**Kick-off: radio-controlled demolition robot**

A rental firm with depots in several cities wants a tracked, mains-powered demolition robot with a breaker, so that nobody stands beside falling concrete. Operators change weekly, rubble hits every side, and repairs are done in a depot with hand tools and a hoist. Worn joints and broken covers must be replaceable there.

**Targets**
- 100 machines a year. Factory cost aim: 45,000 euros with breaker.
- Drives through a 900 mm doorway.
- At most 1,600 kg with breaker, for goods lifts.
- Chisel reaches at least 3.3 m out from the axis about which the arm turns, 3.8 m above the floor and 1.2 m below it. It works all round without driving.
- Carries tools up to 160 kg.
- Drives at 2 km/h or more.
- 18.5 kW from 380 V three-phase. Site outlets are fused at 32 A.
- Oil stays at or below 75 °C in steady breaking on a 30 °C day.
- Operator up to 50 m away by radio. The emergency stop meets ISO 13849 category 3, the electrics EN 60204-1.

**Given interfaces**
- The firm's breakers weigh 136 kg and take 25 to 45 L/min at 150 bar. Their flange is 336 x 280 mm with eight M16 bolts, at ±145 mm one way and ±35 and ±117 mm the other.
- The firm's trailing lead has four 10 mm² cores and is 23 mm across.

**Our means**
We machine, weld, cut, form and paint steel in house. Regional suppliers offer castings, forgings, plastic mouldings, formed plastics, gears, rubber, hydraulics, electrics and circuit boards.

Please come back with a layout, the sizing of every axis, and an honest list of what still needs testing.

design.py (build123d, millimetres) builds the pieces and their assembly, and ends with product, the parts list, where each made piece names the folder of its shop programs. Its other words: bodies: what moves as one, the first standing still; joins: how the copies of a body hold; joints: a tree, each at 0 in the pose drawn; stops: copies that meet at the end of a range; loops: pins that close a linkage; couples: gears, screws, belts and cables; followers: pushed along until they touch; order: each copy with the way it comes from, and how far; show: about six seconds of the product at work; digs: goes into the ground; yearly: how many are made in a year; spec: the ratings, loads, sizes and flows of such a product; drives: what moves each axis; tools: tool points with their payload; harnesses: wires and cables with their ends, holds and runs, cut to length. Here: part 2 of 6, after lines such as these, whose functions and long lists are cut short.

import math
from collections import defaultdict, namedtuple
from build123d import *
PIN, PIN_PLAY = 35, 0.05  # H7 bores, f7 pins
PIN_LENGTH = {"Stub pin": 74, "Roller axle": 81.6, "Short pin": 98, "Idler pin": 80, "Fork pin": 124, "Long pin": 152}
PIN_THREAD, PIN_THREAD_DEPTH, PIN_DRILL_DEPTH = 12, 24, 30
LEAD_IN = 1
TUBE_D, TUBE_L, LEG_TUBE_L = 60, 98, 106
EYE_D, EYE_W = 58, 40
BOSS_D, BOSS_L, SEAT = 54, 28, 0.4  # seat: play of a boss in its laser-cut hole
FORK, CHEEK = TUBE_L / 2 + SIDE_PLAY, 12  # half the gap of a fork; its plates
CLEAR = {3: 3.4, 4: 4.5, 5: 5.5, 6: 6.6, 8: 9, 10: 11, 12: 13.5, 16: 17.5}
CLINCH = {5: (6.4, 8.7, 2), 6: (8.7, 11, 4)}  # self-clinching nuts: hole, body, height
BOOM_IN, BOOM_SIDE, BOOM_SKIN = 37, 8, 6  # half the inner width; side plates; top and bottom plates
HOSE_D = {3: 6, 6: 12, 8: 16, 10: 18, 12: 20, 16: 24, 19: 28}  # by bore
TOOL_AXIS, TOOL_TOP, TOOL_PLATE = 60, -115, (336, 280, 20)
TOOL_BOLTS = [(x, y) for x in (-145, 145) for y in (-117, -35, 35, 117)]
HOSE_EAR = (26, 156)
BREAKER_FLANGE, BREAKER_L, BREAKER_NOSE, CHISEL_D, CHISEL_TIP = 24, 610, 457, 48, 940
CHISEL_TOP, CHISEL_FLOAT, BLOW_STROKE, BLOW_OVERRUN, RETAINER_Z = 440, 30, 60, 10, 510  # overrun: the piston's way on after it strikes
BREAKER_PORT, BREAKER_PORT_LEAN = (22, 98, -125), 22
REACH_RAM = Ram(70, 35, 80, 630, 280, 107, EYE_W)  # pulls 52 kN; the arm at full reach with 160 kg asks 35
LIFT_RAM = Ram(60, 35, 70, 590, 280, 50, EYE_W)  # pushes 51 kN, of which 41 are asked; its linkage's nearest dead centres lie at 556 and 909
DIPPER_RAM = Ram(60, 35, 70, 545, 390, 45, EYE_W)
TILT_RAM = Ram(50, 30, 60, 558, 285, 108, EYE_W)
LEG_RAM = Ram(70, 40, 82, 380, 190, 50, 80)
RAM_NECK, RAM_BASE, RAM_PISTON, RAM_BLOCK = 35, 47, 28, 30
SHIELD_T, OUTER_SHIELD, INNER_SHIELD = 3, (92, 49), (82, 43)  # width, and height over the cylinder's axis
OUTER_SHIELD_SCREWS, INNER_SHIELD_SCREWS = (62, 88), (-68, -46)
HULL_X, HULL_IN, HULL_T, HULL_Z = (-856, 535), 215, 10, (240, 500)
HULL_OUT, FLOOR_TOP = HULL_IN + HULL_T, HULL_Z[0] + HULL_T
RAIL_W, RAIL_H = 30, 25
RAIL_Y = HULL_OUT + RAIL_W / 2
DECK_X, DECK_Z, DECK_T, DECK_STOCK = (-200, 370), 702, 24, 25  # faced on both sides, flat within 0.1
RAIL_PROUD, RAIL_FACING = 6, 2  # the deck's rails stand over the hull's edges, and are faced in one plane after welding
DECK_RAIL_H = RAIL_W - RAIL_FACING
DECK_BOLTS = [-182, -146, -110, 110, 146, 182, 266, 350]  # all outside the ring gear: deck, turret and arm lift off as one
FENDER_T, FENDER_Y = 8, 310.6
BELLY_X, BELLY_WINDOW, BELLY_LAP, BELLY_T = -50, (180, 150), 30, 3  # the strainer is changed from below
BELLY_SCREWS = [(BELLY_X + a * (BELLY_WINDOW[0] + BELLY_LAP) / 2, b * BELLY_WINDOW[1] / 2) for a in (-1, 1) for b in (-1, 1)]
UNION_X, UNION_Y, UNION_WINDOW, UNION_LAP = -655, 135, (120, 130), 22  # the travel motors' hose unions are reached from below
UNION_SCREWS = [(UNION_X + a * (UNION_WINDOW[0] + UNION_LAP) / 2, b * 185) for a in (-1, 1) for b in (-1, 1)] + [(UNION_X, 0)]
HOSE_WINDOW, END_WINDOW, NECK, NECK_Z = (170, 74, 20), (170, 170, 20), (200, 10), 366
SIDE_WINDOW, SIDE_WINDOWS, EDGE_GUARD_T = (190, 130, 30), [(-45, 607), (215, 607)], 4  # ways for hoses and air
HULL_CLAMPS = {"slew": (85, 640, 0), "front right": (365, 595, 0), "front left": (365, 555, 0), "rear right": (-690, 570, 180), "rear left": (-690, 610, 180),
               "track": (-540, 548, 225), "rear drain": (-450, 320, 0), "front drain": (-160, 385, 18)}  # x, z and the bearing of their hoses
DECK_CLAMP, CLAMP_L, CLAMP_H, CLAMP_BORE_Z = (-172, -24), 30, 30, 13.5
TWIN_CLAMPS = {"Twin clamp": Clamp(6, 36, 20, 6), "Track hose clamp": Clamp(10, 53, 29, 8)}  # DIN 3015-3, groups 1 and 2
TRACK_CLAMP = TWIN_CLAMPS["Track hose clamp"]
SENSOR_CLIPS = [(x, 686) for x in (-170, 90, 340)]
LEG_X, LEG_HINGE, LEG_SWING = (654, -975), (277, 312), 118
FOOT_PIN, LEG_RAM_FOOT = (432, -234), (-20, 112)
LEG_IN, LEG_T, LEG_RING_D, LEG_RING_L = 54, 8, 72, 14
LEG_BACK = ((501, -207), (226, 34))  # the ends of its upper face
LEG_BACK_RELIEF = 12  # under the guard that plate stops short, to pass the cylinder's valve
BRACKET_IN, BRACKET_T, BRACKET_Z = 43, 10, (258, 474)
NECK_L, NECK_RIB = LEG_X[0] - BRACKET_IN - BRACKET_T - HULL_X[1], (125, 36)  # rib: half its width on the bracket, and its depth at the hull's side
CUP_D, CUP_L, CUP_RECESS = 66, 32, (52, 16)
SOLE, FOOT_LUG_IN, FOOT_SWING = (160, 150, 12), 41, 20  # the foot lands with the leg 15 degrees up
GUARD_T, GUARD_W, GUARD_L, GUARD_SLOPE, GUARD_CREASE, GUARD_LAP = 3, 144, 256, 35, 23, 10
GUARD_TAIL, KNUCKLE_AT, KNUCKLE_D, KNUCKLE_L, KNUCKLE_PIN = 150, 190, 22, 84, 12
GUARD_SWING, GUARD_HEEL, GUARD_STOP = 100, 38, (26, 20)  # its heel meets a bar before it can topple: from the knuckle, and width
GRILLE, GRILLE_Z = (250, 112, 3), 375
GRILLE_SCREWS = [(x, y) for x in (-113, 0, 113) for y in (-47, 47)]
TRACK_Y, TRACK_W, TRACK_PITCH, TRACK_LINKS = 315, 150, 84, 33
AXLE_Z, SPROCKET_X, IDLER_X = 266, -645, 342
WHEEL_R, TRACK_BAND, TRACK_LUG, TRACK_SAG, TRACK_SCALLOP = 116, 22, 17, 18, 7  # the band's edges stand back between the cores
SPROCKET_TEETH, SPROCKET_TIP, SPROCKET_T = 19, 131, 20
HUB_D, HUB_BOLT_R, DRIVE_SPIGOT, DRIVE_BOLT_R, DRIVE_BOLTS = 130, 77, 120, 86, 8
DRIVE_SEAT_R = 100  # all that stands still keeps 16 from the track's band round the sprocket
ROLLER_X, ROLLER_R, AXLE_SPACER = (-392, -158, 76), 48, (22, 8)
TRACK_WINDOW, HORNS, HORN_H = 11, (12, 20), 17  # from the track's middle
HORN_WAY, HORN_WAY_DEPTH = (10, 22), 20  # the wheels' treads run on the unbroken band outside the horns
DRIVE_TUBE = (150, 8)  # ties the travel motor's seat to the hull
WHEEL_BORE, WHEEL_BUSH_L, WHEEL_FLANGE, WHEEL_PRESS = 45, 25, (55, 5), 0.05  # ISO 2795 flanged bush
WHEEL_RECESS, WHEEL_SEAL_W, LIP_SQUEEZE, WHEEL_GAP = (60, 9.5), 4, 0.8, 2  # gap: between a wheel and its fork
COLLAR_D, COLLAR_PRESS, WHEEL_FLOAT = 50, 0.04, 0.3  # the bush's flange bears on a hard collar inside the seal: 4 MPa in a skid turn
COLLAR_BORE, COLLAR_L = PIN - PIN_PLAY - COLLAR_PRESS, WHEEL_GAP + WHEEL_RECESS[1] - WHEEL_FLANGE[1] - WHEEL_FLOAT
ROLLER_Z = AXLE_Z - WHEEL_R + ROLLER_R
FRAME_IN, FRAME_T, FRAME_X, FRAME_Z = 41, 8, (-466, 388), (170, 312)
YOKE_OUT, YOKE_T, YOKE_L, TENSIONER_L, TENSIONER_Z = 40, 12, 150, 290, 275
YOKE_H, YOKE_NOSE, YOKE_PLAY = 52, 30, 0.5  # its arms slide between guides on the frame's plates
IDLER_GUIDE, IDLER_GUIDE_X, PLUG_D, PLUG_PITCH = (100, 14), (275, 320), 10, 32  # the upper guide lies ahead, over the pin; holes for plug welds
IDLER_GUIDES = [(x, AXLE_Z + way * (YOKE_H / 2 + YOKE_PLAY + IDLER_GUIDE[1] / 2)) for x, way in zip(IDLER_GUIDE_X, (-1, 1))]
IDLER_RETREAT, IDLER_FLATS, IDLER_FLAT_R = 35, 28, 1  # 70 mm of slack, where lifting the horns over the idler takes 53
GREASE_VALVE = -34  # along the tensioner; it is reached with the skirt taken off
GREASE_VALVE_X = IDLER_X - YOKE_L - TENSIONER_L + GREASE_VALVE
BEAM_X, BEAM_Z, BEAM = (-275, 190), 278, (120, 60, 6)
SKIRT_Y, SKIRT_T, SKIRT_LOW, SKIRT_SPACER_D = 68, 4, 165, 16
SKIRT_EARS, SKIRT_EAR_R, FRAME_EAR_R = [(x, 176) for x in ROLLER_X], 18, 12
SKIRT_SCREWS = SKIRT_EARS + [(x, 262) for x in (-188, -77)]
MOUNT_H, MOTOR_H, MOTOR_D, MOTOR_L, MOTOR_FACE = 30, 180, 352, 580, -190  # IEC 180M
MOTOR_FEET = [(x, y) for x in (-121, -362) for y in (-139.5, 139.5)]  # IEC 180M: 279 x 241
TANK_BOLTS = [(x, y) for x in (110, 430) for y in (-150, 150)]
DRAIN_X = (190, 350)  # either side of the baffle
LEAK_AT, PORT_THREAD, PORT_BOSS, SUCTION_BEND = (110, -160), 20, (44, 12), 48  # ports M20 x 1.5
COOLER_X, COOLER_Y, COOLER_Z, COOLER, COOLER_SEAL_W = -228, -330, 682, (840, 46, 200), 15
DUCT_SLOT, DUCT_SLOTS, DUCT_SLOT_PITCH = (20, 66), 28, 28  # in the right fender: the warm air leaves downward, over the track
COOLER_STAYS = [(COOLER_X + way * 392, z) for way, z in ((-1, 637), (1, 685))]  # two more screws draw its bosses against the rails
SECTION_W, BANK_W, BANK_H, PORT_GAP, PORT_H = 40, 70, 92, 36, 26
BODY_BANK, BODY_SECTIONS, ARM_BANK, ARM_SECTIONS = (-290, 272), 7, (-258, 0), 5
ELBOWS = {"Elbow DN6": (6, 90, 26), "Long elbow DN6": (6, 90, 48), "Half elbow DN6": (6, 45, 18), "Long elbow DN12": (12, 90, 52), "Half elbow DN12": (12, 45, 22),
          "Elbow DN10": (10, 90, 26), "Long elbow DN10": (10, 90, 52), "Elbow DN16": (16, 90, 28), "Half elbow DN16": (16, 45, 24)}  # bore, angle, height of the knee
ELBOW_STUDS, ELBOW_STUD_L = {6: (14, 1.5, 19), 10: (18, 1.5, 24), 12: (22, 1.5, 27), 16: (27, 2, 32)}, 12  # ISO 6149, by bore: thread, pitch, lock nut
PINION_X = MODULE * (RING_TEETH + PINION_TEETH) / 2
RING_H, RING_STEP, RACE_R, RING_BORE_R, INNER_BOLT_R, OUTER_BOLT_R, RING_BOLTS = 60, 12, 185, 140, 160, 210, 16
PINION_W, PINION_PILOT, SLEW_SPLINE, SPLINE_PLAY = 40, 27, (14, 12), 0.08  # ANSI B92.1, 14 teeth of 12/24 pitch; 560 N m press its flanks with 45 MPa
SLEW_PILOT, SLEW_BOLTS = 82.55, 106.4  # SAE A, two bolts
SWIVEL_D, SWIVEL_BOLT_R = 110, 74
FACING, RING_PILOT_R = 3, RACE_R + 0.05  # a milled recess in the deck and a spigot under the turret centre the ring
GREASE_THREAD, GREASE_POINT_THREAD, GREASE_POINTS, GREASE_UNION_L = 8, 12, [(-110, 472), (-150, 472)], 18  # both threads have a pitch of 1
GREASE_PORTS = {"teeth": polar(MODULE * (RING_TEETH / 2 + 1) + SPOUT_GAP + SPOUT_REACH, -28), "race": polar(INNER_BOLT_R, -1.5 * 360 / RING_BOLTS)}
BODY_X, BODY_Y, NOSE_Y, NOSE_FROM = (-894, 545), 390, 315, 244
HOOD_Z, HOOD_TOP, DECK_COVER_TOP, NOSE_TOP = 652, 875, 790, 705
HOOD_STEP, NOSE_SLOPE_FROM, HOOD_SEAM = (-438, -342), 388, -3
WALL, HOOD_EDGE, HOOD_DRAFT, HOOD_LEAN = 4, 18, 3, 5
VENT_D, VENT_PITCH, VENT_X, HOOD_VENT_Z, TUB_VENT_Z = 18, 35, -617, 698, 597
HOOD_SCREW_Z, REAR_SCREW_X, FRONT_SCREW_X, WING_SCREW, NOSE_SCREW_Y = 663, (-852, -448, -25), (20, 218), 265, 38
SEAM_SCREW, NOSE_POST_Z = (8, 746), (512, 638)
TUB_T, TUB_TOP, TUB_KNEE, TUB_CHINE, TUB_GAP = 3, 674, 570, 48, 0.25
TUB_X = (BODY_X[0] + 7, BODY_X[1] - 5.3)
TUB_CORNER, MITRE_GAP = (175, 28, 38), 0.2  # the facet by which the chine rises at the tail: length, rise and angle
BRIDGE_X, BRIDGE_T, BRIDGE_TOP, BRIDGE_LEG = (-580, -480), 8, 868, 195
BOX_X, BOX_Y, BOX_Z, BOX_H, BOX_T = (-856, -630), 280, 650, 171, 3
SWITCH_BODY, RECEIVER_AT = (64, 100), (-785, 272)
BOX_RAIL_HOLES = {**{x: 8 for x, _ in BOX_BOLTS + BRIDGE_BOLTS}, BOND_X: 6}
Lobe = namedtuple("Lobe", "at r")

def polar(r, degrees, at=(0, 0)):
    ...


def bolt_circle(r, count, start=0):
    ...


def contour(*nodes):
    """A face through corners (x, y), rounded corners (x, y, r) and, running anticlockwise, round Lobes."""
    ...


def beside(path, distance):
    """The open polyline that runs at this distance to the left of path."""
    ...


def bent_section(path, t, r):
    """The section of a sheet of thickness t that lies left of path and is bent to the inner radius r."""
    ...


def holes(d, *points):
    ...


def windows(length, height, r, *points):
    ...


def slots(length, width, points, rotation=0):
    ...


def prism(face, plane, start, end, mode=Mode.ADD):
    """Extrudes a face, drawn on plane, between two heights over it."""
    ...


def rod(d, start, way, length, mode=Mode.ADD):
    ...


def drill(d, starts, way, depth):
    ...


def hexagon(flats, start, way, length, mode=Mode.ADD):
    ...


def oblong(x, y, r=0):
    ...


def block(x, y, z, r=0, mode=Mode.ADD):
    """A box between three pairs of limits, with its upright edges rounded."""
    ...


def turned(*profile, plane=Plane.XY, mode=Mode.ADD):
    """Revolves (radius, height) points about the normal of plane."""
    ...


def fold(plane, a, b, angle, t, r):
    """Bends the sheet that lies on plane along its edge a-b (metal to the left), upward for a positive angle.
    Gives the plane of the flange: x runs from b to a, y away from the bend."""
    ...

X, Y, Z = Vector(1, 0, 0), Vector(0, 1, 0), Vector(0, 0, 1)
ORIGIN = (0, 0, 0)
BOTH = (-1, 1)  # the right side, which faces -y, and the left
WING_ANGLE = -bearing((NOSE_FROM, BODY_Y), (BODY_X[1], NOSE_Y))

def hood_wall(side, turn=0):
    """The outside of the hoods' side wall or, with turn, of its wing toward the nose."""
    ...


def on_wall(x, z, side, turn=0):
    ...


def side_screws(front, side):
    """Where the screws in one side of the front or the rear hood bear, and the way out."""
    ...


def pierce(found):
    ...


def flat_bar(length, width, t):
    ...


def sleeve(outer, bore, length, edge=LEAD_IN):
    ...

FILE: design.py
def make_tool_gusset():
    with BuildPart() as piece:
        extrude(contour((0, 0), (48, 0), (48, 10), (10, 78), (0, 78)), CHEEK)
    return piece.part


def make_tool_plate():
    length, width, t = TOOL_PLATE
    ears = [(HOSE_EAR[0], side * HOSE_EAR[1]) for side in BOTH]
    with BuildPart() as piece:
        with BuildSketch():
            RectangleRounded(length, width, 15)
            with Locations((HOSE_EAR[0], 0)):
                SlotCenterToCenter(2 * HOSE_EAR[1], 76, rotation=90)
            holes(42, *ears)  # they lead the tool hoses
            holes(CLEAR[16], *TOOL_BOLTS)
        extrude(amount=t)
    return piece.part


def channel(width, top, t, x0, x1, *lower):
    """A channel that opens toward -y: its back runs from x0 to x1 at the height top, and lower outlines its cheeks from x1 back to x0."""
    section = bent_section([(-width / 2, top - 200), (-width / 2, top), (width / 2, top), (width / 2, top - 200)][::-1], t, t)
    with BuildPart() as piece:
        prism(section, Plane.ZY, -x1 - 100, -x0 + 100)
        prism(contour((x0, top - 3 * t), (x0, top + 1), (x1, top + 1), (x1, top - 3 * t), *lower), Plane.XY, -width, width, Mode.INTERSECT)
    return piece.part


def make_barrel_shield():
    width, top = OUTER_SHIELD
    with BuildPart() as piece:
        add(channel(width, top, SHIELD_T, 48, 445, (450, -30, 6), (135, -30, 20), (48, 26)))
        drill(CLEAR[8], [(x, top, 0) for x in OUTER_SHIELD_SCREWS], -Y, SHIELD_T)
    return piece.part


def make_rod_shield():
    width, top = INNER_SHIELD
    with BuildPart() as piece:
        add(channel(width, top, SHIELD_T, -425, -30, (-30, 20), (-70, -10, 20), (-425, -16, 6)))
        drill(CLEAR[8], [(x, top, 0) for x in INNER_SHIELD_SCREWS], -Y, SHIELD_T)
    return piece.part


# ================================================================ cylinders, bought to size: x along the rod, z along the pins
def valve_span(ram):
    """Where the load-holding valve sits on the barrel."""
    start, length = (55, 32) if ram is LEG_RAM else (ram.closed - ram.nose - 85, 48)
    return start, start + length


def ram_port(ram, z):
    return valve_span(ram)[0] - (12 if ram is LEG_RAM else 40), ram.tube / 2 + RAM_BLOCK / 2 + 2, z


def ram_eye(x, width, way, nipple=None):
    rod(EYE_D, (x, 0, -width / 2), Z, width)
    block(sorted((x, x + way * (RAM_NECK + 1))), (-21, 21), (-EYE_W / 2 + 1, EYE_W / 2 - 1))
    out, seat = Vector(polar(1, nipple or way * 30 - 90)), 44 if nipple else 26
    if nipple:
        rod(22, X * x, out, seat + 3)  # a boss brings it out from under the shield
    hexagon(9, X * x + out * seat, out, 7)  # grease nipple
    rod(6.5, X * x + out * seat, out, 13)
    drill(PIN, [(x, 0, -width)], Z, 2 * width)


def barrel(ram):
    front, r, along = ram.closed - ram.nose, ram.tube / 2, Plane(ORIGIN, Z, X)
    gland, (v0, v1) = RAM_BASE + RAM_PISTON + ram.stroke, valve_span(ram)
    far = gland - 8 if ram is LEG_RAM else RAM_BASE + 22
    with BuildPart() as piece:
        turned((0, RAM_NECK), (r - 5, RAM_NECK), (r, RAM_NECK + 5), (r, front - 14), (r - 1, front - 13), (r, front - 12), (r, front - 2),
               (r - 2, front), (0, front), plane=along)
        ram_eye(0, EYE_W, 1, -125 if ram is TILT_RAM else None)
        block((v0, v1), (r - 12, r + RAM_BLOCK), (-24, 24), 3)
        for z in (-14, 14):
            hexagon(17, ram_port(ram, z), X, v0 - ram_port(ram, z)[0])
        rod(10, (min(far, v1), r + 6, 0), X, abs(far - v1))  # pipe to the other chamber
        rod(14, (far, r - 4, 0), Y, 16)
        if ram is TILT_RAM:
            pad = OUTER_SHIELD[1] - SHIELD_T
            block((OUTER_SHIELD_SCREWS[0] - 12, OUTER_SHIELD_SCREWS[1] + 12), (-pad, -r + 6), (-14, 14))
            drill(8, [(x, -pad, 0) for x in OUTER_SHIELD_SCREWS], Y, 12)
        turned((0, RAM_BASE), (ram.bore / 2, RAM_BASE), (ram.bore / 2, gland), (ram.rod / 2 + 0.05, gland), (ram.rod / 2 + 0.05, front),
               (0, front), plane=along, mode=Mode.SUBTRACT)
    return piece.part


def piston_rod(ram):
    r, face = ram.bore / 2 - 0.05, RAM_BASE + RAM_PISTON
    with BuildPart() as piece:
        turned((0, RAM_BASE), (r, RAM_BASE), (r, RAM_BASE + 10), (r - 1, RAM_BASE + 11), (r, RAM_BASE + 12), (r, face - 12), (r - 1, face - 11), (r, face - 10),
               (r, face), (ram.rod / 2, face), (ram.rod / 2, ram.closed - RAM_NECK), (0, ram.closed - RAM_NECK), plane=Plane(ORIGIN, Z, X))
        ram_eye(ram.closed, ram.eye, -1)
        if ram is TILT_RAM:
            pad = INNER_SHIELD[1] - SHIELD_T
            block((ram.closed + INNER_SHIELD_SCREWS[0] - 10, ram.closed - RAM_NECK), (-pad, 20), (-18, 18))
            drill(8, [(ram.closed + x, -pad, 0) for x in INNER_SHIELD_SCREWS], Y, 12)
    return piece.part


def make_reach_barrel():
    return barrel(REACH_RAM)


def make_reach_rod():
    return piston_rod(REACH_RAM)


def make_lift_barrel():
    return barrel(LIFT_RAM)


def make_lift_rod():
    return piston_rod(LIFT_RAM)


def make_dipper_barrel():
    return barrel(DIPPER_RAM)


def make_dipper_rod():
    return piston_rod(DIPPER_RAM)


def make_tilt_barrel():
    return barrel(TILT_RAM)


def make_tilt_rod():
    return piston_rod(TILT_RAM)


def make_leg_barrel():
    return barrel(LEG_RAM)


def make_leg_rod():
    return piston_rod(LEG_RAM)


# ================================================================ breaker, bought; the origin is the middle of its flange's top
RETAINER_Y, RETAINER_END, KEEPER_X, KEEPER_D, PISTON_D, PISTON_L, PISTON_LAND = 30, 77, -62, 10, 50, 290, (66, 270, 320)


def breaker_port(side):
    return Vector(BREAKER_PORT[0], side * BREAKER_PORT[1], BREAKER_PORT[2]), Z.rotate(Axis.X, -side * BREAKER_PORT_LEAN)


def retainer_section(play=0):
    return oblong((-9 - play, 9 + play), (-22 - play, 22 + play), 8.9 + min(play, 0))


def make_breaker_body():
    rows = [(BREAKER_FLANGE - 1, -108, 118, 92, 60), (70, -96, 115, 74, 55), (175, -86, 112, 68, 52), (275, -82, 100, 67, 46),
            (365, -78, 77, 66, 24), (BREAKER_NOSE + 2, -74, 73, 65, 20)]  # depth, rear, front, half width, corner
    with BuildPart() as piece:
        loft([Plane.XY.offset(-depth) * oblong((x0, x1), (-y, y), r) for depth, x0, x1, y, r in rows])
        prism(contour((-46, -BREAKER_NOSE), (46, -BREAKER_NOSE), (46, -290, 45), (-46, -290, 45)), Plane.YZ, 71, 130, Mode.SUBTRACT)  # the arched flat in front
        with BuildPart() as nose:
            block((-78, 80), (-70, 70), (-BREAKER_L, -BREAKER_NOSE))
            fillet(nose.edges(), 9)
        prism(contour((-70, -462), (-108, -462, 8), (-108, -478), (-92, -486), (-92, -534), (-108, -542), (-108, -550, 4), (-70, -584)), Plane.XZ, -58, 58)
        with BuildSketch():
            RectangleRounded(*TOOL_PLATE[:2], 22)
            holes(CLEAR[16], *TOOL_BOLTS)
            holes(76, *[(HOSE_EAR[0], side * HOSE_EAR[1]) for side in BOTH])
        extrude(amount=-BREAKER_FLANGE)
        back = Plane((-60, 0, -140), Y, -X)  # the accumulator and its lid
        turned((0, 0), (64, 0), (84, 30), (84, 52), (82, 53), (84, 54), (84, 70, 6), (52, 70), (40, 86, 20), (0, 86), plane=back)
        for spot in bolt_circle(68, 8):
            hexagon(15, back.from_local_coords((*spot, 70)), -X, 8)
        prism(contour((-60, -228), (-132, -228, 3), (-132, -236, 3), (-60, -278)), Plane.XZ, -42, 42)  # a ledge shields the accumulator
        for side in BOTH:
            with BuildPart():
                prism(contour((side * 40, -102), (side * 115, -132, 8), (side * 108, -188, 14), (side * 40, -219)), Plane.YZ, -40, 100)
                prism(contour(Lobe((12, -176), 28), Lobe((70, -138), 21), Lobe((-6, -138), 22)), Plane.XZ, -120, 120, Mode.INTERSECT)
            at, out = breaker_port(side)
            hexagon(30, at - out * 4, out, 24)
            rod(27, at, out, 44)
            drill(16, [(70, side * 108, -142), (-8, side * 108, -142), (14, side * 105, -172)], Y * side, 12)  # sunk plugs
            for play, end in ((0.1, RETAINER_END + 0.1), (-1, 81)):  # a lip in front stops the retainer bar
                prism(Pos(side * RETAINER_Y, -RETAINER_Z) * retainer_section(play), Plane.YZ, -110, end, Mode.SUBTRACT)
            drill(18, [(KEEPER_X, side * 64, -RETAINER_Z)], Y * side, 8)
        drill(KEEPER_D, [(KEEPER_X, -70, -RETAINER_Z)], Y, 140)
        d, top, low = PISTON_LAND
        r, crown = PISTON_D / 2 + 0.05, PISTON_L + BLOW_STROKE + 20 - CHISEL_TOP
        turned((0, crown), (r, crown), (r, BLOW_STROKE - top), (d / 2 + 0.05, BLOW_STROKE - top), (d / 2 + 0.05, -low - BLOW_OVERRUN), (r, -low - BLOW_OVERRUN),
               (r, 10 - CHISEL_TOP), (20.5, 10 - CHISEL_TOP), (20.5, -CHISEL_TOP), (CHISEL_D / 2 + 0.1, -CHISEL_TOP), (CHISEL_D / 2 + 0.1, 45 - BREAKER_L), (34, 45 - BREAKER_L),
               (34, -BREAKER_L), (0, -BREAKER_L), mode=Mode.SUBTRACT)
    return piece.part


def make_breaker_bush():
    r = CHISEL_D / 2 + 0.1
    with BuildPart() as piece:
        turned((r, 45), (34, 45), (34, 0), (42, 0), (42, -14), (37, -18), (37, -50, 4), (r, -50))
    return piece.part


def make_breaker_piston():
    d, top, low = PISTON_LAND
    r, crown = PISTON_D / 2, PISTON_L - CHISEL_TOP
    with BuildPart() as piece:
        turned((0, crown), (r, crown), (r, -top), (d / 2, -top), (d / 2, -low), (r, -low), (r, 16 + BLOW_OVERRUN - CHISEL_TOP),
               (20, 12 + BLOW_OVERRUN - CHISEL_TOP), (20, -CHISEL_TOP), (0, -CHISEL_TOP))
    return piece.part


def make_chisel():
    r, head = CHISEL_D / 2, -CHISEL_TOP - CHISEL_FLOAT  # it hangs on its retainers
    with BuildPart() as piece:
        turned((0, head), (r - 2, head), (r, head - 2), (r, 70 - CHISEL_TIP), (4, -CHISEL_TIP), (0, -CHISEL_TIP))
        for side in BOTH:
            flat = oblong(sorted((side * (RETAINER_Y - 9.2), side * 40)), (-RETAINER_Z - 22 - CHISEL_FLOAT, -RETAINER_Z + 22), 8.9)
            prism(flat, Plane.YZ, -r, r, Mode.SUBTRACT)
    return piece.part


def make_chisel_retainer():
    with BuildPart() as piece:
        prism(retainer_section(), Plane.YZ, KEEPER_X + KEEPER_D / 2 + 0.1, RETAINER_END)
    return piece.part


def make_retainer_keeper():
    return sleeve(KEEPER_D, 6, 136, 0.6)


# ================================================================ chassis
BANK_END = 54


def bank_length(sections):
    return sections * SECTION_W + 2 * BANK_END


def bank_bolts(sections):
    return [(a * (bank_length(sections) / 2 - 9), y) for a in BOTH for y in (-4 if sections == BODY_SECTIONS else -24, 24)]  # the deck overhangs the body bank


RECEIVER_SCREWS = [(-62, 0), (62, 0)]
DRIVE_PORT, DRIVE_DRAIN = (18, 28, -114), 32  # either side of the sprocket's axis, over it, and inboard


def make_hull_side():
    (x0, x1), (z0, z1) = HULL_X, HULL_Z
    with BuildPart() as piece:
        with BuildSketch():
            add(contour((x0, z0), (x1, z0), (x1, z1 + 10), (425, z1 + 10, 30), (DECK_X[1], DECK_Z - DECK_RAIL_H), *[(x, DECK_Z - RAIL_PROUD) for x in DECK_X[::-1]],
                        (DECK_X[0], DECK_Z - DECK_RAIL_H), (-250, 540, 30), (-445, 540, 30), (BRIDGE_X[1], BOX_Z - RAIL_H), (BRIDGE_X[1], BOX_Z), (x0, BOX_Z)))
            windows(*SIDE_WINDOW, *SIDE_WINDOWS)
            windows(90, 70, 25, (-610, 575))
            windows(84, 50, 15, (SPROCKET_X, AXLE_Z + DRIVE_PORT[1]))
            holes(5, *SENSOR_CLIPS)
            for circuit, (x, z, _) in HULL_CLAMPS.items():
                holes(TRACK_CLAMP.bolt if circuit == "track" else 6, (x, z))
            holes(CLEAR[8], *COOLER_STAYS)
            holes(GREASE_POINT_THREAD, *GREASE_POINTS)
        extrude(amount=HULL_T)
    return piece.part


def make_hull_floor():
    with BuildPart() as piece:
        with BuildSketch():
            add(oblong(HULL_X, (-HULL_IN, HULL_IN)))
            holes(CLEAR[12], *[(MOTOR_FACE + x, y) for x, y in MOTOR_FEET])
            holes(CLEAR[10], *TANK_BOLTS)
            holes(PORT_BOSS[0] + 14, *[(x, 0) for x in DRAIN_X])
            windows(*UNION_WINDOW, 25, *[(UNION_X, side * UNION_Y) for side in BOTH])
            windows(*BELLY_WINDOW, 25, (BELLY_X, 0))
            holes(8, *BELLY_SCREWS, *UNION_SCREWS)
            slots(260, 16, [(-815 + 35 * k, 0) for k in range(3)], 90)  # air for the motor's fan
        extrude(amount=HULL_T)
    return piece.part


def make_belly_plate():
    with BuildPart() as piece:
        with BuildSketch():
            with Locations((BELLY_X, 0)):
                RectangleRounded(*(size + 2 * BELLY_LAP for size in BELLY_WINDOW), 15)
            holes(CLEAR[8], *BELLY_SCREWS)
        extrude(amount=BELLY_T)
    return piece.part


def make_union_hatch():
    with BuildPart() as piece:
        with BuildSketch():
            with Locations((UNION_X, 0)):
                RectangleRounded(UNION_WINDOW[0] + 2 * UNION_LAP, 2 * HULL_IN, 15)
            holes(CLEAR[8], *UNION_SCREWS)
        extrude(amount=BELLY_T)
    return piece.part


def edge_guard(length, height, r):
    """Lines a window that hoses pass."""
    with BuildPart() as piece:
        for out, z, mode in ((1, (-3, 0), Mode.ADD), (0, (0, HULL_T), Mode.ADD), (1, (HULL_T, HULL_T + 3), Mode.ADD), (-EDGE_GUARD_T, (-3, HULL_T + 3), Mode.SUBTRACT)):
            block((-length / 2 - out, length / 2 + out), (-height / 2 - out, height / 2 + out), z, r + out, mode)
    return piece.part


def make_side_edge_guard():
    return edge_guard(*SIDE_WINDOW)


def make_end_edge_guard():
    return edge_guard(*END_WINDOW)


def make_bracket_edge_guard():
    return edge_guard(*HOSE_WINDOW)


def make_hull_end():
    with BuildPart() as piece:
        with BuildSketch():
            add(oblong((-HULL_IN, HULL_IN), (FLOOR_TOP, HULL_Z[1])))
            windows(*END_WINDOW, (0, NECK_Z))
        extrude(amount=HULL_T)
    return piece.part


def box_tube(width, height, wall, length):
    with BuildPart() as piece:
        with BuildSketch():
            RectangleRounded(width, height, 2 * wall)
            windows(width - 2 * wall, height - 2 * wall, wall, (0, 0))
        extrude(amount=length)
    return piece.part


def make_hull_neck():
    return box_tube(NECK[0], *NECK, NECK_L)


def make_neck_rib():
    """One over and one under each neck lead the outriggers' moment out to the hull's sides. The legs swing past its ends."""
    half, deep = NECK_RIB
    with BuildPart() as piece:
        extrude(symmetric((HULL_OUT, 0), (HULL_OUT, deep, 10), (half + 20, deep + 6, 20), (half, NECK_L)), HULL_T)
    return piece.part


def make_track_beam():
    return box_tube(*BEAM, TRACK_Y - FRAME_IN - FRAME_T - HULL_OUT)


def rail(x0, x1, high, threads, stay):
    """stay: where a screw of the cooler passes through it."""
    with BuildPart() as piece:
        with BuildSketch():
            add(oblong((x0, x1), (-RAIL_W / 2, RAIL_W / 2)))
            for x, thread in threads.items():
                holes(thread, (x, 0))
        extrude(amount=-high)
        drill(CLEAR[8], [stay], Y, RAIL_W)
    return piece.part


BOX_RAIL_STAY, DECK_RAIL_STAY = ((x, -RAIL_W / 2, z - top) for (x, z), top in zip(COOLER_STAYS, (BOX_Z, DECK_Z)))


def make_deck_rail():
    return rail(*DECK_X, DECK_RAIL_H, dict.fromkeys(DECK_BOLTS, 10), DECK_RAIL_STAY)


def make_box_rail():
    return rail(HULL_X[0], BRIDGE_X[1], RAIL_H, BOX_RAIL_HOLES, BOX_RAIL_STAY)


def deck_plate(swivel_seat, t):
    half = HULL_OUT + RAIL_W
    with BuildPart() as piece:
        with BuildSketch(Plane.XY.offset(DECK_T - t)):
            add(oblong(DECK_X, (-half, half), 12))
            holes(CLEAR[10], *[(x, side * RAIL_Y) for x in DECK_BOLTS for side in BOTH])
            holes(12, *bolt_circle(INNER_BOLT_R, RING_BOLTS), *[(PINION_X, side * SLEW_BOLTS / 2) for side in BOTH])
            holes(10, *bolt_circle(SWIVEL_BOLT_R, 4, 45))
            holes(swivel_seat, (0, 0))
            windows(44, 44, 6, (0, SWIVEL_D / 2 - 3))  # passes the swivel's adapters
            holes(SLEW_PILOT, (PINION_X, 0))
            holes(GREASE_THREAD, *GREASE_PORTS.values())
        extrude(amount=t)
    return piece.part


def make_slew_deck():
    with BuildPart() as piece:
        add(deck_plate(SWIVEL_D, DECK_T))
        drill(TRACK_CLAMP.bolt, [DECK_CLAMP], Z, DECK_T)
        drill(2 * RING_PILOT_R, [(0, 0, DECK_T)], -Z, FACING)
    return piece.part


def fender(tapped=()):
    with BuildPart() as piece:
        with BuildSketch():
            rear, front = TUB_X[0] + TUB_T, HULL_X[1]
            add(contour((rear, 1), (HULL_X[0], 1), (HULL_X[0], HULL_OUT), (front, HULL_OUT), (front, FENDER_Y), (rear, FENDER_Y)))
            for thread, spots in tapped:
                holes(thread, *spots)
        extrude(amount=FENDER_T)
    return piece.part


def make_right_fender():
    with BuildPart() as piece:
        add(fender())
        with BuildSketch():
            with Locations((COOLER_X, (HULL_OUT + FENDER_Y) / 2)):
                with GridLocations(DUCT_SLOT_PITCH, 1, DUCT_SLOTS, 1):
                    RectangleRounded(*DUCT_SLOT, 4)
        extrude(amount=FENDER_T, mode=Mode.SUBTRACT)
    return piece.part


def make_left_fender():
    return fender([(8, [(BODY_BANK[0] + x, BODY_BANK[1] + y) for x, y in bank_bolts(BODY_SECTIONS)]),
                   (5, [(RECEIVER_AT[0] + x, RECEIVER_AT[1] + y) for x, y in RECEIVER_SCREWS])])


def mitre(flange, other, *along):
    """Where the edge of one flange meets another, at these places along x; in the first one's plane."""
    edge = flange.intersect(other.offset(-MITRE_GAP))
    return [tuple(flange.to_local_coords(Plane.YZ.offset(x).intersect(edge)))[:2] for x in along]


def make_right_tub_side():
    """It lies against the inside of the hoods. The mitres at both ends of its chine are welded shut."""
    wall = hood_wall(-1).offset(-WALL - TUB_GAP - TUB_T)
    rear, crease, top, knee = TUB_X[0] + TUB_T - NOSE_FROM, -1.3, TUB_TOP - HOOD_Z, TUB_KNEE - HOOD_Z
    seam, tongue = HOOD_SEAM - NOSE_FROM, SEAM_SCREW[1] + 14 - HOOD_Z
    wing_l, chine_l, (corner_l, rise, corner_angle) = 303, 109, TUB_CORNER
    corner_line = (rear + 1, knee + rise), (rear + corner_l, knee + 1)
    front_seam, rear_seam = (NOSE_FROM + 8, TUB_X[1] - TUB_T - 1), (TUB_X[0] + TUB_T + 0.5, TUB_X[0] + corner_l)
    with BuildPart() as piece:
        prism(contour(*corner_line, (rear + corner_l + 3, knee), (crease, knee), (crease, top), (seam + 26, top), (seam + 26, tongue, 6), (seam - 10, tongue, 6), (seam - 10, top),
                      (rear + 14, top), (rear + 14, -2), (rear, -2), (rear, knee + rise + 3)), wall, 0, TUB_T)
        wing = fold(wall, (crease, knee + 3), (crease, top), -WING_ANGLE, TUB_T, TUB_T)
        chine = fold(wall, (rear + corner_l + 3, knee), (crease - 3, knee), -TUB_CHINE, TUB_T, TUB_T)
        corner = fold(wall, *corner_line, -corner_angle, TUB_T, TUB_T)
        deep, long = top - knee - 3, crease - 3 - rear
        prism(contour((0, 0), (deep, 0), *mitre(wing, chine, *front_seam), (top + 2, wing_l), (top + 2, wing_l - 14), (0, wing_l - 14)), wing, 0, TUB_T)
        behind, ahead = mitre(chine, corner, *rear_seam[::-1]), mitre(chine, wing, *front_seam[::-1])
        prism(contour((0, 0), (long - corner_l - 3, 0), *behind, (behind[1][0], chine_l), (ahead[0][0], chine_l), *ahead), chine, 0, TUB_T)
        prism(contour((0, 0), (math.dist(*corner_line), 0), *mitre(corner, chine, *rear_seam)), corner, 0, TUB_T)
        vents = [(VENT_D, *on_wall(VENT_X + 3 + VENT_PITCH * k, TUB_VENT_Z + VENT_PITCH * row, -1)) for k in range(9) for row in range(2)]
        pierce(vents + [(CLINCH[6][0], *spot) for front in (False, True) for spot in side_screws(front, -1)])
    return piece.part


def mirrored(part, plane):
    with BuildPart() as piece:
        add(part)
        mirror(about=plane, mode=Mode.REPLACE)
    return piece.part


def make_left_tub_side():
    return mirrored(make_right_tub_side(), Plane.XZ)


def symmetric(*half):
    """A face through the nodes of an outline's right half, rising, followed by their mirror images."""
    flip = lambda n: Lobe((-n.at[0], n.at[1]), n.r) if isinstance(n, Lobe) else (-n[0], *n[1:])
    return contour(*half, *map(flip, half[::-1]))

def make_tub_tail():
    low = HULL_Z[1] - FENDER_T
    with BuildPart() as piece:
        with BuildSketch():
            add(symmetric((FENDER_Y + 3, low), (BODY_Y - 1, TUB_KNEE + TUB_CORNER[1] - 1), (BODY_Y - 5, HOOD_Z - 2), (BODY_Y - 22, HOOD_Z - 2), (BODY_Y - 22, TUB_TOP)))
            slots(100, 10, [(30 * k, 575) for k in range(-8, 9)], 90)  # air for the motor
        extrude(amount=TUB_T)
    return piece.part


def make_nose_panel():
    with BuildPart() as piece:
        with BuildSketch():
            add(symmetric((NOSE_Y, HULL_Z[1] - FENDER_T), (NOSE_Y - 8, HOOD_Z - 2), (NOSE_Y - 20, HOOD_Z - 2), (NOSE_Y - 20, TUB_TOP)))
            slots(100, 10, [(side * (32 + 30 * k), 570) for k in range(8) for side in BOTH], 90)
            holes(CLINCH[6][0], *[(side * NOSE_SCREW_Y, HOOD_SCREW_Z) for side in BOTH])
            holes(CLEAR[8], *[(0, z) for z in NOSE_POST_Z])
        extrude(amount=TUB_T)
    return piece.part


def make_nose_post():
    with BuildPart() as piece:
        with BuildSketch():
            add(oblong((-22, 22), (HULL_Z[1], HOOD_Z)))
            holes(8, *[(0, z) for z in NOSE_POST_Z])
        extrude(amount=HULL_T)
    return piece.part


# ================================================================ outriggers
GUARD_FRAME = Pos(*polar(GUARD_LAP - GUARD_L, -GUARD_SLOPE, LEG_BACK[1])) * Rot(0, 0, -GUARD_SLOPE)  # at the crease, on the underside
KNUCKLE_FRAME = GUARD_FRAME * Pos(0, -GUARD_T) * Rot(0, 0, GUARD_CREASE) * Pos(-KNUCKLE_AT, GUARD_T - KNUCKLE_D / 2)
GUARD_HINGE = tuple(KNUCKLE_FRAME.position)[:2]
LEG_BELLY, LEG_TIP = [(100, -114), (330, -255)], beside(LEG_BACK, LEG_T)[0]
SOLE_DROP = LEG_HINGE[1] + FOOT_PIN[1] - SOLE[2]  # from the foot's pin to the top of its sole
GUARD_STOP_FRAME = KNUCKLE_FRAME * Rot(0, 0, GUARD_SWING) * Pos(-sum(GUARD_STOP), KNUCKLE_D / 2 - LEG_T) * Rot(-90, 0, 0)


def from_hinge(point):
    return LEG_HINGE[0] + point[0], LEG_HINGE[1] + point[1]


def heel(x):
    """A point on the leg's heel, which is bevelled both ways to stop the swinging sole."""
    swing = math.radians(FOOT_SWING)
    return x, FOOT_PIN[1] - (SOLE_DROP - abs(x - FOOT_PIN[0]) * math.sin(swing)) / math.cos(swing)


def bracket_plate(screws):
    ear, ram_foot, top = from_hinge(GUARD_HINGE), from_hinge(LEG_RAM_FOOT), BRACKET_Z[1]
    with BuildPart() as piece:
        with BuildSketch():
            add(symmetric(Lobe(LEG_HINGE, LEG_HINGE[1] - BRACKET_Z[0]), Lobe(ram_foot, 46), (225, top, 60), (ear[0] + 21, top, 6), Lobe(ear, 21), (66, top, 20)))
            for d, (y, z) in ((TUBE_D + SEAT, LEG_HINGE), (CUP_D + SEAT, ram_foot), (KNUCKLE_PIN + 0.3, ear)):
                holes(d, (y, z), (-y, z))
            windows(*HOSE_WINDOW, (0, GRILLE_Z))
            if screws:
                holes(6, *[(y, GRILLE_Z + z) for y, z in screws])
        extrude(amount=BRACKET_T)
    return piece.part


def make_bracket_face():
    return bracket_plate(GRILLE_SCREWS)


def make_bracket_back():
    return bracket_plate([])


def make_bracket_floor():
    return flat_bar(2 * HULL_IN, 2 * BRACKET_IN, LEG_T)


def make_bracket_tie():
    return flat_bar(NECK[0], 2 * BRACKET_IN, LEG_T)


def make_bracket_grille():
    with BuildPart() as piece:
        with BuildSketch():
            RectangleRounded(*GRILLE[:2], 10)
            slots(72, 7, [(14 * k, 0) for k in range(-7, 8)], 90)
            holes(CLEAR[6], *GRILLE_SCREWS)
        extrude(amount=GRILLE[2])
    return piece.part


def make_leg_side():
    with BuildPart() as piece:
        with BuildSketch():
            add(contour(Lobe((0, 0), 56), (92, -116), heel(345), (*heel(FOOT_PIN[0]), 130), heel(LEG_TIP[0]), LEG_TIP, *LEG_BACK, (95, 92, 30)))
            holes(PIN + 1, (0, 0), FOOT_PIN)
            slots(50, 16, [(162, 18)], -8)
        extrude(amount=LEG_T)
    return piece.part


def make_leg_back():
    return flat_bar(math.dist(*LEG_BACK) - LEG_BACK_RELIEF, 2 * LEG_IN, LEG_T)


def make_leg_belly():
    return flat_bar(math.dist(*LEG_BELLY), 2 * LEG_IN, BOOM_SKIN)


def make_leg_toe():
    return flat_bar(math.dist(LEG_TIP, heel(LEG_TIP[0])), 2 * LEG_IN, BOOM_SKIN)


def make_foot_sole():
    with BuildPart() as piece:
        with BuildSketch():
            RectangleRounded(*SOLE[:2], 14)
        extrude(amount=SOLE[2])
    return piece.part


def make_foot_lug():
    low = SOLE[2] - from_hinge(FOOT_PIN)[1]
    with BuildPart() as piece:
        with BuildSketch():
            add(contour((-34, low), (34, low), Lobe((0, 0), 34)))
            holes(PIN + 0.3, (0, 0))
        extrude(amount=CHEEK)
    return piece.part


def make_leg_guard():
    t, half, relief = GUARD_T, GUARD_W / 2 - 2 * GUARD_T, 4
    back = Plane(ORIGIN, X, Y)
    lips = [(relief, 0), (GUARD_L, 0), (GUARD_L, 16, 4), (120, 22, 20), (70, 44, 20), (relief + 10, 44)]  # along the guard, and down
    tail_lips = [(relief, 0), (GUARD_TAIL, 0), (GUARD_TAIL, 36, 6), (relief + 8, 30)]
    with BuildPart() as piece:
        prism(oblong((0, GUARD_L), (-half, half)), back, 0, t)
        bent = fold(back, (0, half), (0, -half), -GUARD_CREASE, t, t)
        tail = Plane(bent.from_local_coords((half, 0)), bent.y_dir, bent.z_dir)
        prism(oblong((0, GUARD_TAIL), (-half, half)), tail, 0, t)
        prism(oblong((0, KNUCKLE_AT + GUARD_HEEL), (2 - KNUCKLE_L / 2, KNUCKLE_L / 2 - 2)), tail, 0, t)
        for plane, outline in ((back, lips), (tail, tail_lips)):
            for side in BOTH:
                edge = [(relief, side * half), (outline[1][0], side * half)][::-side]
                fold(plane, *edge, -90, t, t)
                lip = Plane(plane.from_local_coords((0, side * (half + 1.5 * t), -t)), plane.x_dir, plane.y_dir)
                prism(contour(*outline), lip, -t / 2, t / 2)
    return piece.part


def make_guard_knuckle():
    with BuildPart() as piece:
        Cylinder(KNUCKLE_D / 2, KNUCKLE_L)
        chamfer(piece.edges().filter_by(GeomType.CIRCLE), LEAD_IN)
        Hole(KNUCKLE_PIN / 2 + 0.1)
    return piece.part


def make_guard_stop():
    return flat_bar(GUARD_STOP[1], 2 * BRACKET_IN, LEG_T)


# ================================================================ track units, drawn in x and height, with z across
DRIVE_SCREWS = bolt_circle(DRIVE_BOLT_R, DRIVE_BOLTS, 180 / DRIVE_BOLTS)


def make_track_inner_plate():
    (x0, x1), (z0, z1), hub = FRAME_X, FRAME_Z, (SPROCKET_X, AXLE_Z)
    with BuildPart() as piece:
        with BuildSketch():
            add(contour(Lobe(hub, DRIVE_SEAT_R), (x0 - 40, z0, 80), (x1, z0, 45), (x1, z1, 20), (x0 - 20, z1, 40)))
            axle_holes()
            holes(DRIVE_SPIGOT + SEAT, hub)
            holes(CLEAR[10], *[(hub[0] + x, hub[1] + z) for x, z in DRIVE_SCREWS])
        extrude(amount=FRAME_T)
    return piece.part


def make_drive_tube():
    d, wall = DRIVE_TUBE
    with BuildPart() as piece:
        rod(d, ORIGIN, Z, TRACK_Y - FRAME_IN - FRAME_T - HULL_OUT)
        Hole(d / 2 - wall)
    return piece.part


def make_drive_ring():
    with BuildPart() as piece:
        with BuildSketch():
            Circle(DRIVE_SEAT_R - 2)
            holes(DRIVE_TUBE[0] + 1, (0, 0))
            holes(10, *DRIVE_SCREWS)
        extrude(amount=CHEEK)
    return piece.part


def axle_holes():
    """For the rollers' bolts, and for the plug welds of the idler's guides."""
    holes(CLEAR[PIN_THREAD], *[(x, ROLLER_Z) for x in ROLLER_X])
    holes(PLUG_D, *[(x + PLUG_PITCH * k, z) for x, z in IDLER_GUIDES for k in (-1, 0, 1)])


def make_idler_guide():
    with BuildPart() as piece:
        with BuildSketch():
            RectangleRounded(*IDLER_GUIDE, 3)
        extrude(amount=FRAME_T)
    return piece.part


def eared_edge(z, r):
    """The nodes of a lower edge that swells round the skirt's lower screws."""
    return [node for at in SKIRT_EARS for node in ((at[0] - 1.5 * r, z, r), Lobe(at, r), (at[0] + 1.5 * r, z, r))]


def make_track_outer_plate():
    (x0, x1), (z0, z1) = FRAME_X, FRAME_Z
    with BuildPart() as piece:
        with BuildSketch():
            add(contour((x0, z0, 10), *eared_edge(z0, FRAME_EAR_R), (x1, z0, 75), (x1, z1, 35), (x0, z1)))
            axle_holes()
            holes(8, *SKIRT_SCREWS)
            holes(36, (GREASE_VALVE_X, TENSIONER_Z))
        extrude(amount=FRAME_T)
    return piece.part


def make_track_top_plate():
    return flat_bar(IDLER_X - YOKE_L - FRAME_X[0], 2 * (FRAME_IN + FRAME_T), FRAME_T)


def thrust_plate(half, low, top):
    with BuildPart() as piece:
        with BuildSketch():
            add(oblong((-half, half), (low, top)))
            holes(20.4, (0, TENSIONER_Z))
        extrude(amount=YOKE_T)
    return piece.part


def make_tensioner_seat():
    return thrust_plate(FRAME_IN, AXLE_Z - 34, FRAME_Z[1])


def make_yoke_back():
    return thrust_plate(YOKE_OUT - FRAME_T, AXLE_Z - YOKE_H / 2, FRAME_Z[1] - 6)


def yoke_arm(keyed):
    half = YOKE_H / 2
    with BuildPart() as piece:
        with BuildSketch():
            add(contour((-YOKE_L, -half), (YOKE_NOSE, -half, 8), (YOKE_NOSE, half, 8), (-YOKE_L, half)))
        extrude(amount=FRAME_T)
        with BuildSketch():
            Circle((PIN + 0.3) / 2)
            if keyed:
                Rectangle(2 * PIN, IDLER_FLATS + 0.3, mode=Mode.INTERSECT)
        extrude(amount=FRAME_T, mode=Mode.SUBTRACT)
    return piece.part


def make_yoke_arm():
    return yoke_arm(keyed=False)


def make_keyed_yoke_arm():
    return yoke_arm(keyed=True)


def wheel(r, hub_l, *grooves, stock=0):
    """stock: what is left in the bores for grinding."""
    bore, recess, half, edge = WHEEL_BORE / 2, WHEEL_RECESS[0] / 2, hub_l / 2, 0.5
    mouth = lambda at, z: [(at + edge, z), (at - stock, z - edge - stock)]
    floor = half - WHEEL_RECESS[1]
    upper = [(r, half - 1), (r - 1, half), *mouth(recess, half), (recess - stock, floor), *mouth(bore, floor)]
    with BuildPart() as piece:
        turned(*upper, *[(at, -z) for at, z in upper[::-1]])
        for z0, z1 in grooves:
            turned((r - HORN_WAY_DEPTH, z0), (r, z0), (r, z1), (r - HORN_WAY_DEPTH, z1), mode=Mode.SUBTRACT)
    return piece.part


ROLLER_HUB_L, IDLER_HUB_L = PIN_LENGTH["Roller axle"] - 2 * WHEEL_GAP, 2 * (YOKE_OUT - FRAME_T - WHEEL_GAP)


def make_roller():
    return wheel(ROLLER_R, ROLLER_HUB_L, (-HORN_WAY[1], HORN_WAY[1]))


def make_idler():
    """Its middle rim guides the horns and bears on the steel cores."""
    return wheel(WHEEL_R, IDLER_HUB_L, HORN_WAY, (-HORN_WAY[1], -HORN_WAY[0]))


def make_wheel_bush():
    """Drawn from the underside of its flange."""
    r, bore, (d, t), edge = (WHEEL_BORE + WHEEL_PRESS) / 2, PIN / 2, WHEEL_FLANGE, 0.7
    tip = t - WHEEL_BUSH_L
    with BuildPart() as piece:
        turned((bore + edge, tip), (r - edge, tip), (r, tip + edge), (r, 0), (d / 2, 0), (d / 2, t), (bore + edge, t), (bore, t - edge), (bore, tip + edge))
    return piece.part


def make_thrust_collar():
    return sleeve(COLLAR_D, COLLAR_BORE, COLLAR_L, 0.6)


def make_wheel_seal():
    r, lip = (WHEEL_RECESS[0] + WHEEL_PRESS) / 2, COLLAR_D / 2 - LIP_SQUEEZE
    with BuildPart() as piece:
        turned((r, 0), (r, WHEEL_SEAL_W), (r - 1.5, WHEEL_SEAL_W), (r - 2, 1.5), (lip + 1, WHEEL_SEAL_W), (lip, WHEEL_SEAL_W), (lip, WHEEL_SEAL_W - 1), (lip + 1.5, 0))
    return piece.part


def sprocket_outline():
    """Two teeth to each pitch of the track; a gullet points straight back."""
    nodes, half = [], 180 / SPROCKET_TEETH
    for k in range(SPROCKET_TEETH):
        mid = 2 * half * k
        nodes += [(*polar(WHEEL_R + 0.5, mid - 3.9), 7), (*polar(SPROCKET_TIP, mid - 1.7), 3), (*polar(SPROCKET_TIP, mid + 1.7), 3), (*polar(WHEEL_R + 0.5, mid + 3.9), 7)]
    return contour(*nodes)


def make_sprocket():
    with BuildPart() as piece:
        with BuildSketch():
            add(sprocket_outline())
            holes(HUB_D, (0, 0))
            holes(CLEAR[10], *bolt_circle(HUB_BOLT_R, DRIVE_BOLTS))
        extrude(amount=SPROCKET_T)
    return piece.part


def track_loop(out):
    """The track's inner face, moved outward by out; its upper run sags."""
    belly = ((SPROCKET_X + IDLER_X) / 2, AXLE_Z + WHEEL_R - TRACK_SAG + out, 8000)
    return contour(Lobe((SPROCKET_X, AXLE_Z), WHEEL_R + out), Lobe((IDLER_X, AXLE_Z), WHEEL_R + out), belly)


def make_track():
    half, cord = TRACK_W / 2, track_loop(TRACK_BAND / 2).outer_wire()
    first = cord.param_at_point((SPROCKET_X - WHEEL_R - TRACK_BAND / 2, AXLE_Z, 0))
    middle, skin = Vector((SPROCKET_X + IDLER_X) / 2, AXLE_Z), TRACK_BAND / 2

    def station(k):
        at, ahead = cord @ ((first + k / TRACK_LINKS) % 1), cord % ((first + k / TRACK_LINKS) % 1)
        return Plane(at, ahead if Z.cross(ahead).dot(at - middle) > 0 else -ahead, Z)

    def row(face, shift, z0, z1):
        return [Solid.extrude(station(k + shift).offset(z0) * face, Z * (z1 - z0)) for k in range(TRACK_LINKS)]

    lug = contour((-14, 2 - skin), (14, 2 - skin), (17, skin - 3), (9, skin + TRACK_LUG), (-9, skin + TRACK_LUG), (-17, skin - 3))
    horn = contour((-8, -skin - HORN_H), (8, -skin - HORN_H), (15, 2 - skin), (-15, 2 - skin))
    gap = contour((-29, -skin - 8), (29, -skin - 8), (35, skin + 2), (-35, skin + 2))
    with BuildPart() as piece:
        with BuildSketch():
            add(track_loop(TRACK_BAND))
            add(track_loop(0), mode=Mode.SUBTRACT)
        extrude(amount=half - TRACK_SCALLOP, both=True)
        add(row(lug, 0, -half, half) + row(horn, 0, *HORNS) + row(horn, 0, -HORNS[1], -HORNS[0]))
        add(row(gap, 0.5, -TRACK_WINDOW, TRACK_WINDOW), mode=Mode.SUBTRACT)  # the sprocket's teeth pull on the steel cores between these
    return piece.part


def make_travel_motor():
    with BuildPart() as piece:
        turned((0, -82), (DRIVE_SPIGOT / 2 - 4, -82), (DRIVE_SPIGOT / 2, -78), (DRIVE_SPIGOT / 2, -FRAME_IN), (DRIVE_SEAT_R, -FRAME_IN), (DRIVE_SEAT_R, 8 - FRAME_IN),
               (70, 8 - FRAME_IN), (70, -23), (45, -23), (45, 40), (0, 40))
        block((-DRIVE_DRAIN, DRIVE_DRAIN), (DRIVE_PORT[1] - 15, DRIVE_PORT[1] + 15), (-128, -80), 5)  # counterbalance valve: work ports on top, a case drain in each end
        with Locations(*[(*p, 8 - FRAME_IN) for p in DRIVE_SCREWS]):
            CounterSinkHole(CLEAR[10] / 2, 11.2, counter_sink_angle=90)  # the hub's flange turns over these screws
    return piece.part


def make_travel_hub():
    r, seat = HUB_D / 2 - 0.05, -SPROCKET_T / 2
    with BuildPart() as piece:
        turned((45.05, -22.5), (88, -22.5), (88, seat), (r, seat), (r, 62, 5), (48, 62), (46, 65), (0, 65), (0, 40.5), (45.05, 40.5))
        drill(10, [(*p, seat) for p in bolt_circle(HUB_BOLT_R, DRIVE_BOLTS)], -Z, 13)
        drill(24, [(*p, seat) for p in DRIVE_SCREWS], -Z, 13)  # scallops pass the motor's screws
        for x in (0, 30):
            hexagon(8, (x, 0, 65), -Z, 5, Mode.SUBTRACT)  # oil plugs
    return piece.part


def make_right_track_skirt():
    (x0, x1), t = FRAME_X, SKIRT_T
    top = FRAME_Z[1] + FRAME_T - t
    with BuildPart() as piece:
        with BuildSketch():
            add(contour((x0, SKIRT_LOW, 8), *eared_edge(SKIRT_LOW, SKIRT_EAR_R), (x1, SKIRT_LOW, 74), (x1, top, 74), (x0, top)))
            holes(CLEAR[8], *SKIRT_SCREWS)
        extrude(amount=t)
        lip = fold(Plane.XY, (x1 - 80, top), (x0, top), -90, t, t)
        prism(oblong((0, x1 - 80 - x0), (0, 24)), lip, 0, t)
    return piece.part


def make_left_track_skirt():
    return mirrored(make_right_track_skirt(), Plane.XY)


def make_skirt_spacer():
    return sleeve(SKIRT_SPACER_D, CLEAR[8], SKIRT_Y - FRAME_IN - FRAME_T, 0.5)


def make_tensioner():
    discs = [p for k in range(17) for p in ((19, 10 + 10 * k), (35, 11 + 10 * k), (35, 19 + 10 * k))]
    ram = TENSIONER_L - IDLER_RETREAT
    with BuildPart() as piece:
        turned((0, -YOKE_T), (10, -YOKE_T), (10, 0), (19, 0), *discs, (19, 180), (35, 180), (35, 190), (24, 190), (24, ram), (16, ram),
               (16, TENSIONER_L), (10, TENSIONER_L), (10, TENSIONER_L + YOKE_T), (0, TENSIONER_L + YOKE_T))
        block((0.5 - FRAME_IN, FRAME_IN - 0.5), (-35, 35), (0, 10), 4)  # keeps the grease valve facing outward
        hexagon(14, Z * -YOKE_T, -Z, 15)
        rod(9, Z * (GREASE_VALVE - 5), Z, 13)
        rod(6.5, Z * GREASE_VALVE, X, 9)
    return piece.part


# ================================================================ power pack; motor and pump are drawn about the middle of the face between them
ALONG_X = Plane(ORIGIN, Y, X)
MOTOR_GLAND = (-225, -40, 224)
PUMP_INLET = (130, 0, -72)
Port = namedtuple("Port", "elbow at out toward then", defaults=[()])  # a tapped port of a unit, the way that its elbow is turned, and its further way out


def bank_port(sections, k, row, high=PORT_H):
    """Port of section k; -1 and sections are the end blocks."""
    return Vector(SECTION_W * (k - (sections - 1) / 2), row * PORT_GAP / 2, BANK_H + high)


def end_port(sections, way, row=0, z=BANK_H - 25, out=PORT_H):
    return Vector(way * (bank_length(sections) / 2 + out), row * PORT_GAP / 2, z)


PORTS = {
    "Pump": {"outlet": Port("Long elbow DN12", (165, -75, 36), Z, X), "signal": Port("Elbow DN6", (95, 28, 90), Y, X),
             "leak": Port("Half elbow DN12", (95, -58, 20), -Y, X.rotate(Axis.Y, -35))},
    "Body valve bank": {"from turret": Port("Elbow DN16", bank_port(BODY_SECTIONS, BODY_SECTIONS, -1, 0), Z, polar(1, -28), [Y * 50, Z * 300]),
                        "to turret": Port("Long elbow DN12", bank_port(BODY_SECTIONS, BODY_SECTIONS, 1, 0), Z, polar(1, -35)),
                        "signal": Port("Long elbow DN6", (172, -BANK_W / 2, 66), -Y, X.rotate(Axis.Y, -14), [Y * -40, Z * 400]),  # the arm's load signal joins the shuttle chain
                        **{(k, row): Port(elbow, bank_port(BODY_SECTIONS, k, row, 0), Z, polar(1, turn))
                           for k, (turn, bore) in enumerate(((-120, 6), (-125, 6), (-135, TRACK_CLAMP.bore), (-60, TRACK_CLAMP.bore)))
                           for row, elbow in zip(BOTH, (f"Elbow DN{bore}", f"Long elbow DN{bore}"))}},
    "Arm valve bank": {-1: Port("Half elbow DN16", end_port(ARM_SECTIONS, -1, out=0), -X, -Y), 1: Port("Half elbow DN12", end_port(ARM_SECTIONS, 1, out=0), X, -Y),
                       "signal": Port("Half elbow DN6", end_port(ARM_SECTIONS, 1, z=24, out=0), X, -Y)}}


def tap_ports(unit):
    for port in PORTS[unit].values():
        drill(ELBOW_STUDS[ELBOWS[port.elbow][0]][0], [port.at], -port.out, ELBOW_STUD_L + 3)


def elbow_mouth(name):
    bore, angle, knee = ELBOWS[name]
    out = Z.rotate(Axis.Y, angle)
    return Z * knee + out * 1.5 * HOSE_D[bore], out


def make_elbow(name):
    bore, _, knee = ELBOWS[name]
    (stud_d, _, flats), d = ELBOW_STUDS[bore], HOSE_D[bore]
    with BuildPart() as piece:
        turned((0, -ELBOW_STUD_L), (stud_d / 2, -ELBOW_STUD_L), (stud_d / 2, knee + d / 2 + 3, 2), (0, knee + d / 2 + 3))
        hexagon(flats, ORIGIN, Z, 8)
        rod(d, Z * knee, elbow_mouth(name)[1], 1.5 * d)
    return piece.part


def make_twin_clamp(name):
    bore, width, gap, bolt = TWIN_CLAMPS[name]
    with BuildPart() as piece:
        block((-CLAMP_L / 2, CLAMP_L / 2), (-width / 2, width / 2), (0, CLAMP_H), 1.5)
        drill(HOSE_D[bore], [(-CLAMP_L / 2, side * gap / 2, CLAMP_BORE_Z) for side in BOTH], X, CLAMP_L)
        drill(CLEAR[bolt], [ORIGIN], Z, CLAMP_H)
    return piece.part


SADDLE_EYE, SADDLE_T = (0, 22, 13), 3


def make_p_clip():
    with BuildPart() as piece:
        block((-10, 10), (-9, SADDLE_EYE[1]), (0, SADDLE_T))
        rod(2 * SADDLE_EYE[2] - 1, Vector(SADDLE_EYE) - X * 10, X, 20)
        drill(HOSE_D[8], [Vector(SADDLE_EYE) - X * 10], X, 20)
        drill(CLEAR[6], [ORIGIN], Z, SADDLE_T)
    return piece.part


def spline_flanks(spline, hub):
    """Points on each flank in turn, for the hub or the shaft of an ANSI B92.1 spline: 30 degree involute, flat root, side fit."""
    teeth, m = spline[0], 25.4 / spline[1]
    pitch_r, angle = m * teeth / 2, math.radians(30)
    low, high = (pitch_r + m * k / 2 for k in ((-1, 1.35) if hub else (-1.35, 1)))
    width = (math.pi * m + (SPLINE_PLAY if hub else -SPLINE_PLAY)) / 2

    def half(r):
        rolled = [math.tan(a) - a for a in (angle, math.acos(pitch_r * math.cos(angle) / r))]
        return math.degrees(width / (2 * pitch_r) + rolled[0] - rolled[1])

    radii = [low + (high - low) * k / 4 for k in range(5)]
    return [[polar(r, 360 * k / teeth + side * half(r)) for r in radii[::-side]] for k in range(teeth) for side in BOTH]


def spline_section(spline, hub=False):
    flanks = spline_flanks(spline, hub)
    lands = [Edge.make_line(a[-1], b[0]) for a, b in zip(flanks, flanks[1:] + flanks[:1])]
    return Face(Wire([edge for flank, land in zip(flanks, lands) for edge in (Edge.make_spline(list(map(Vector, flank))), land)]))
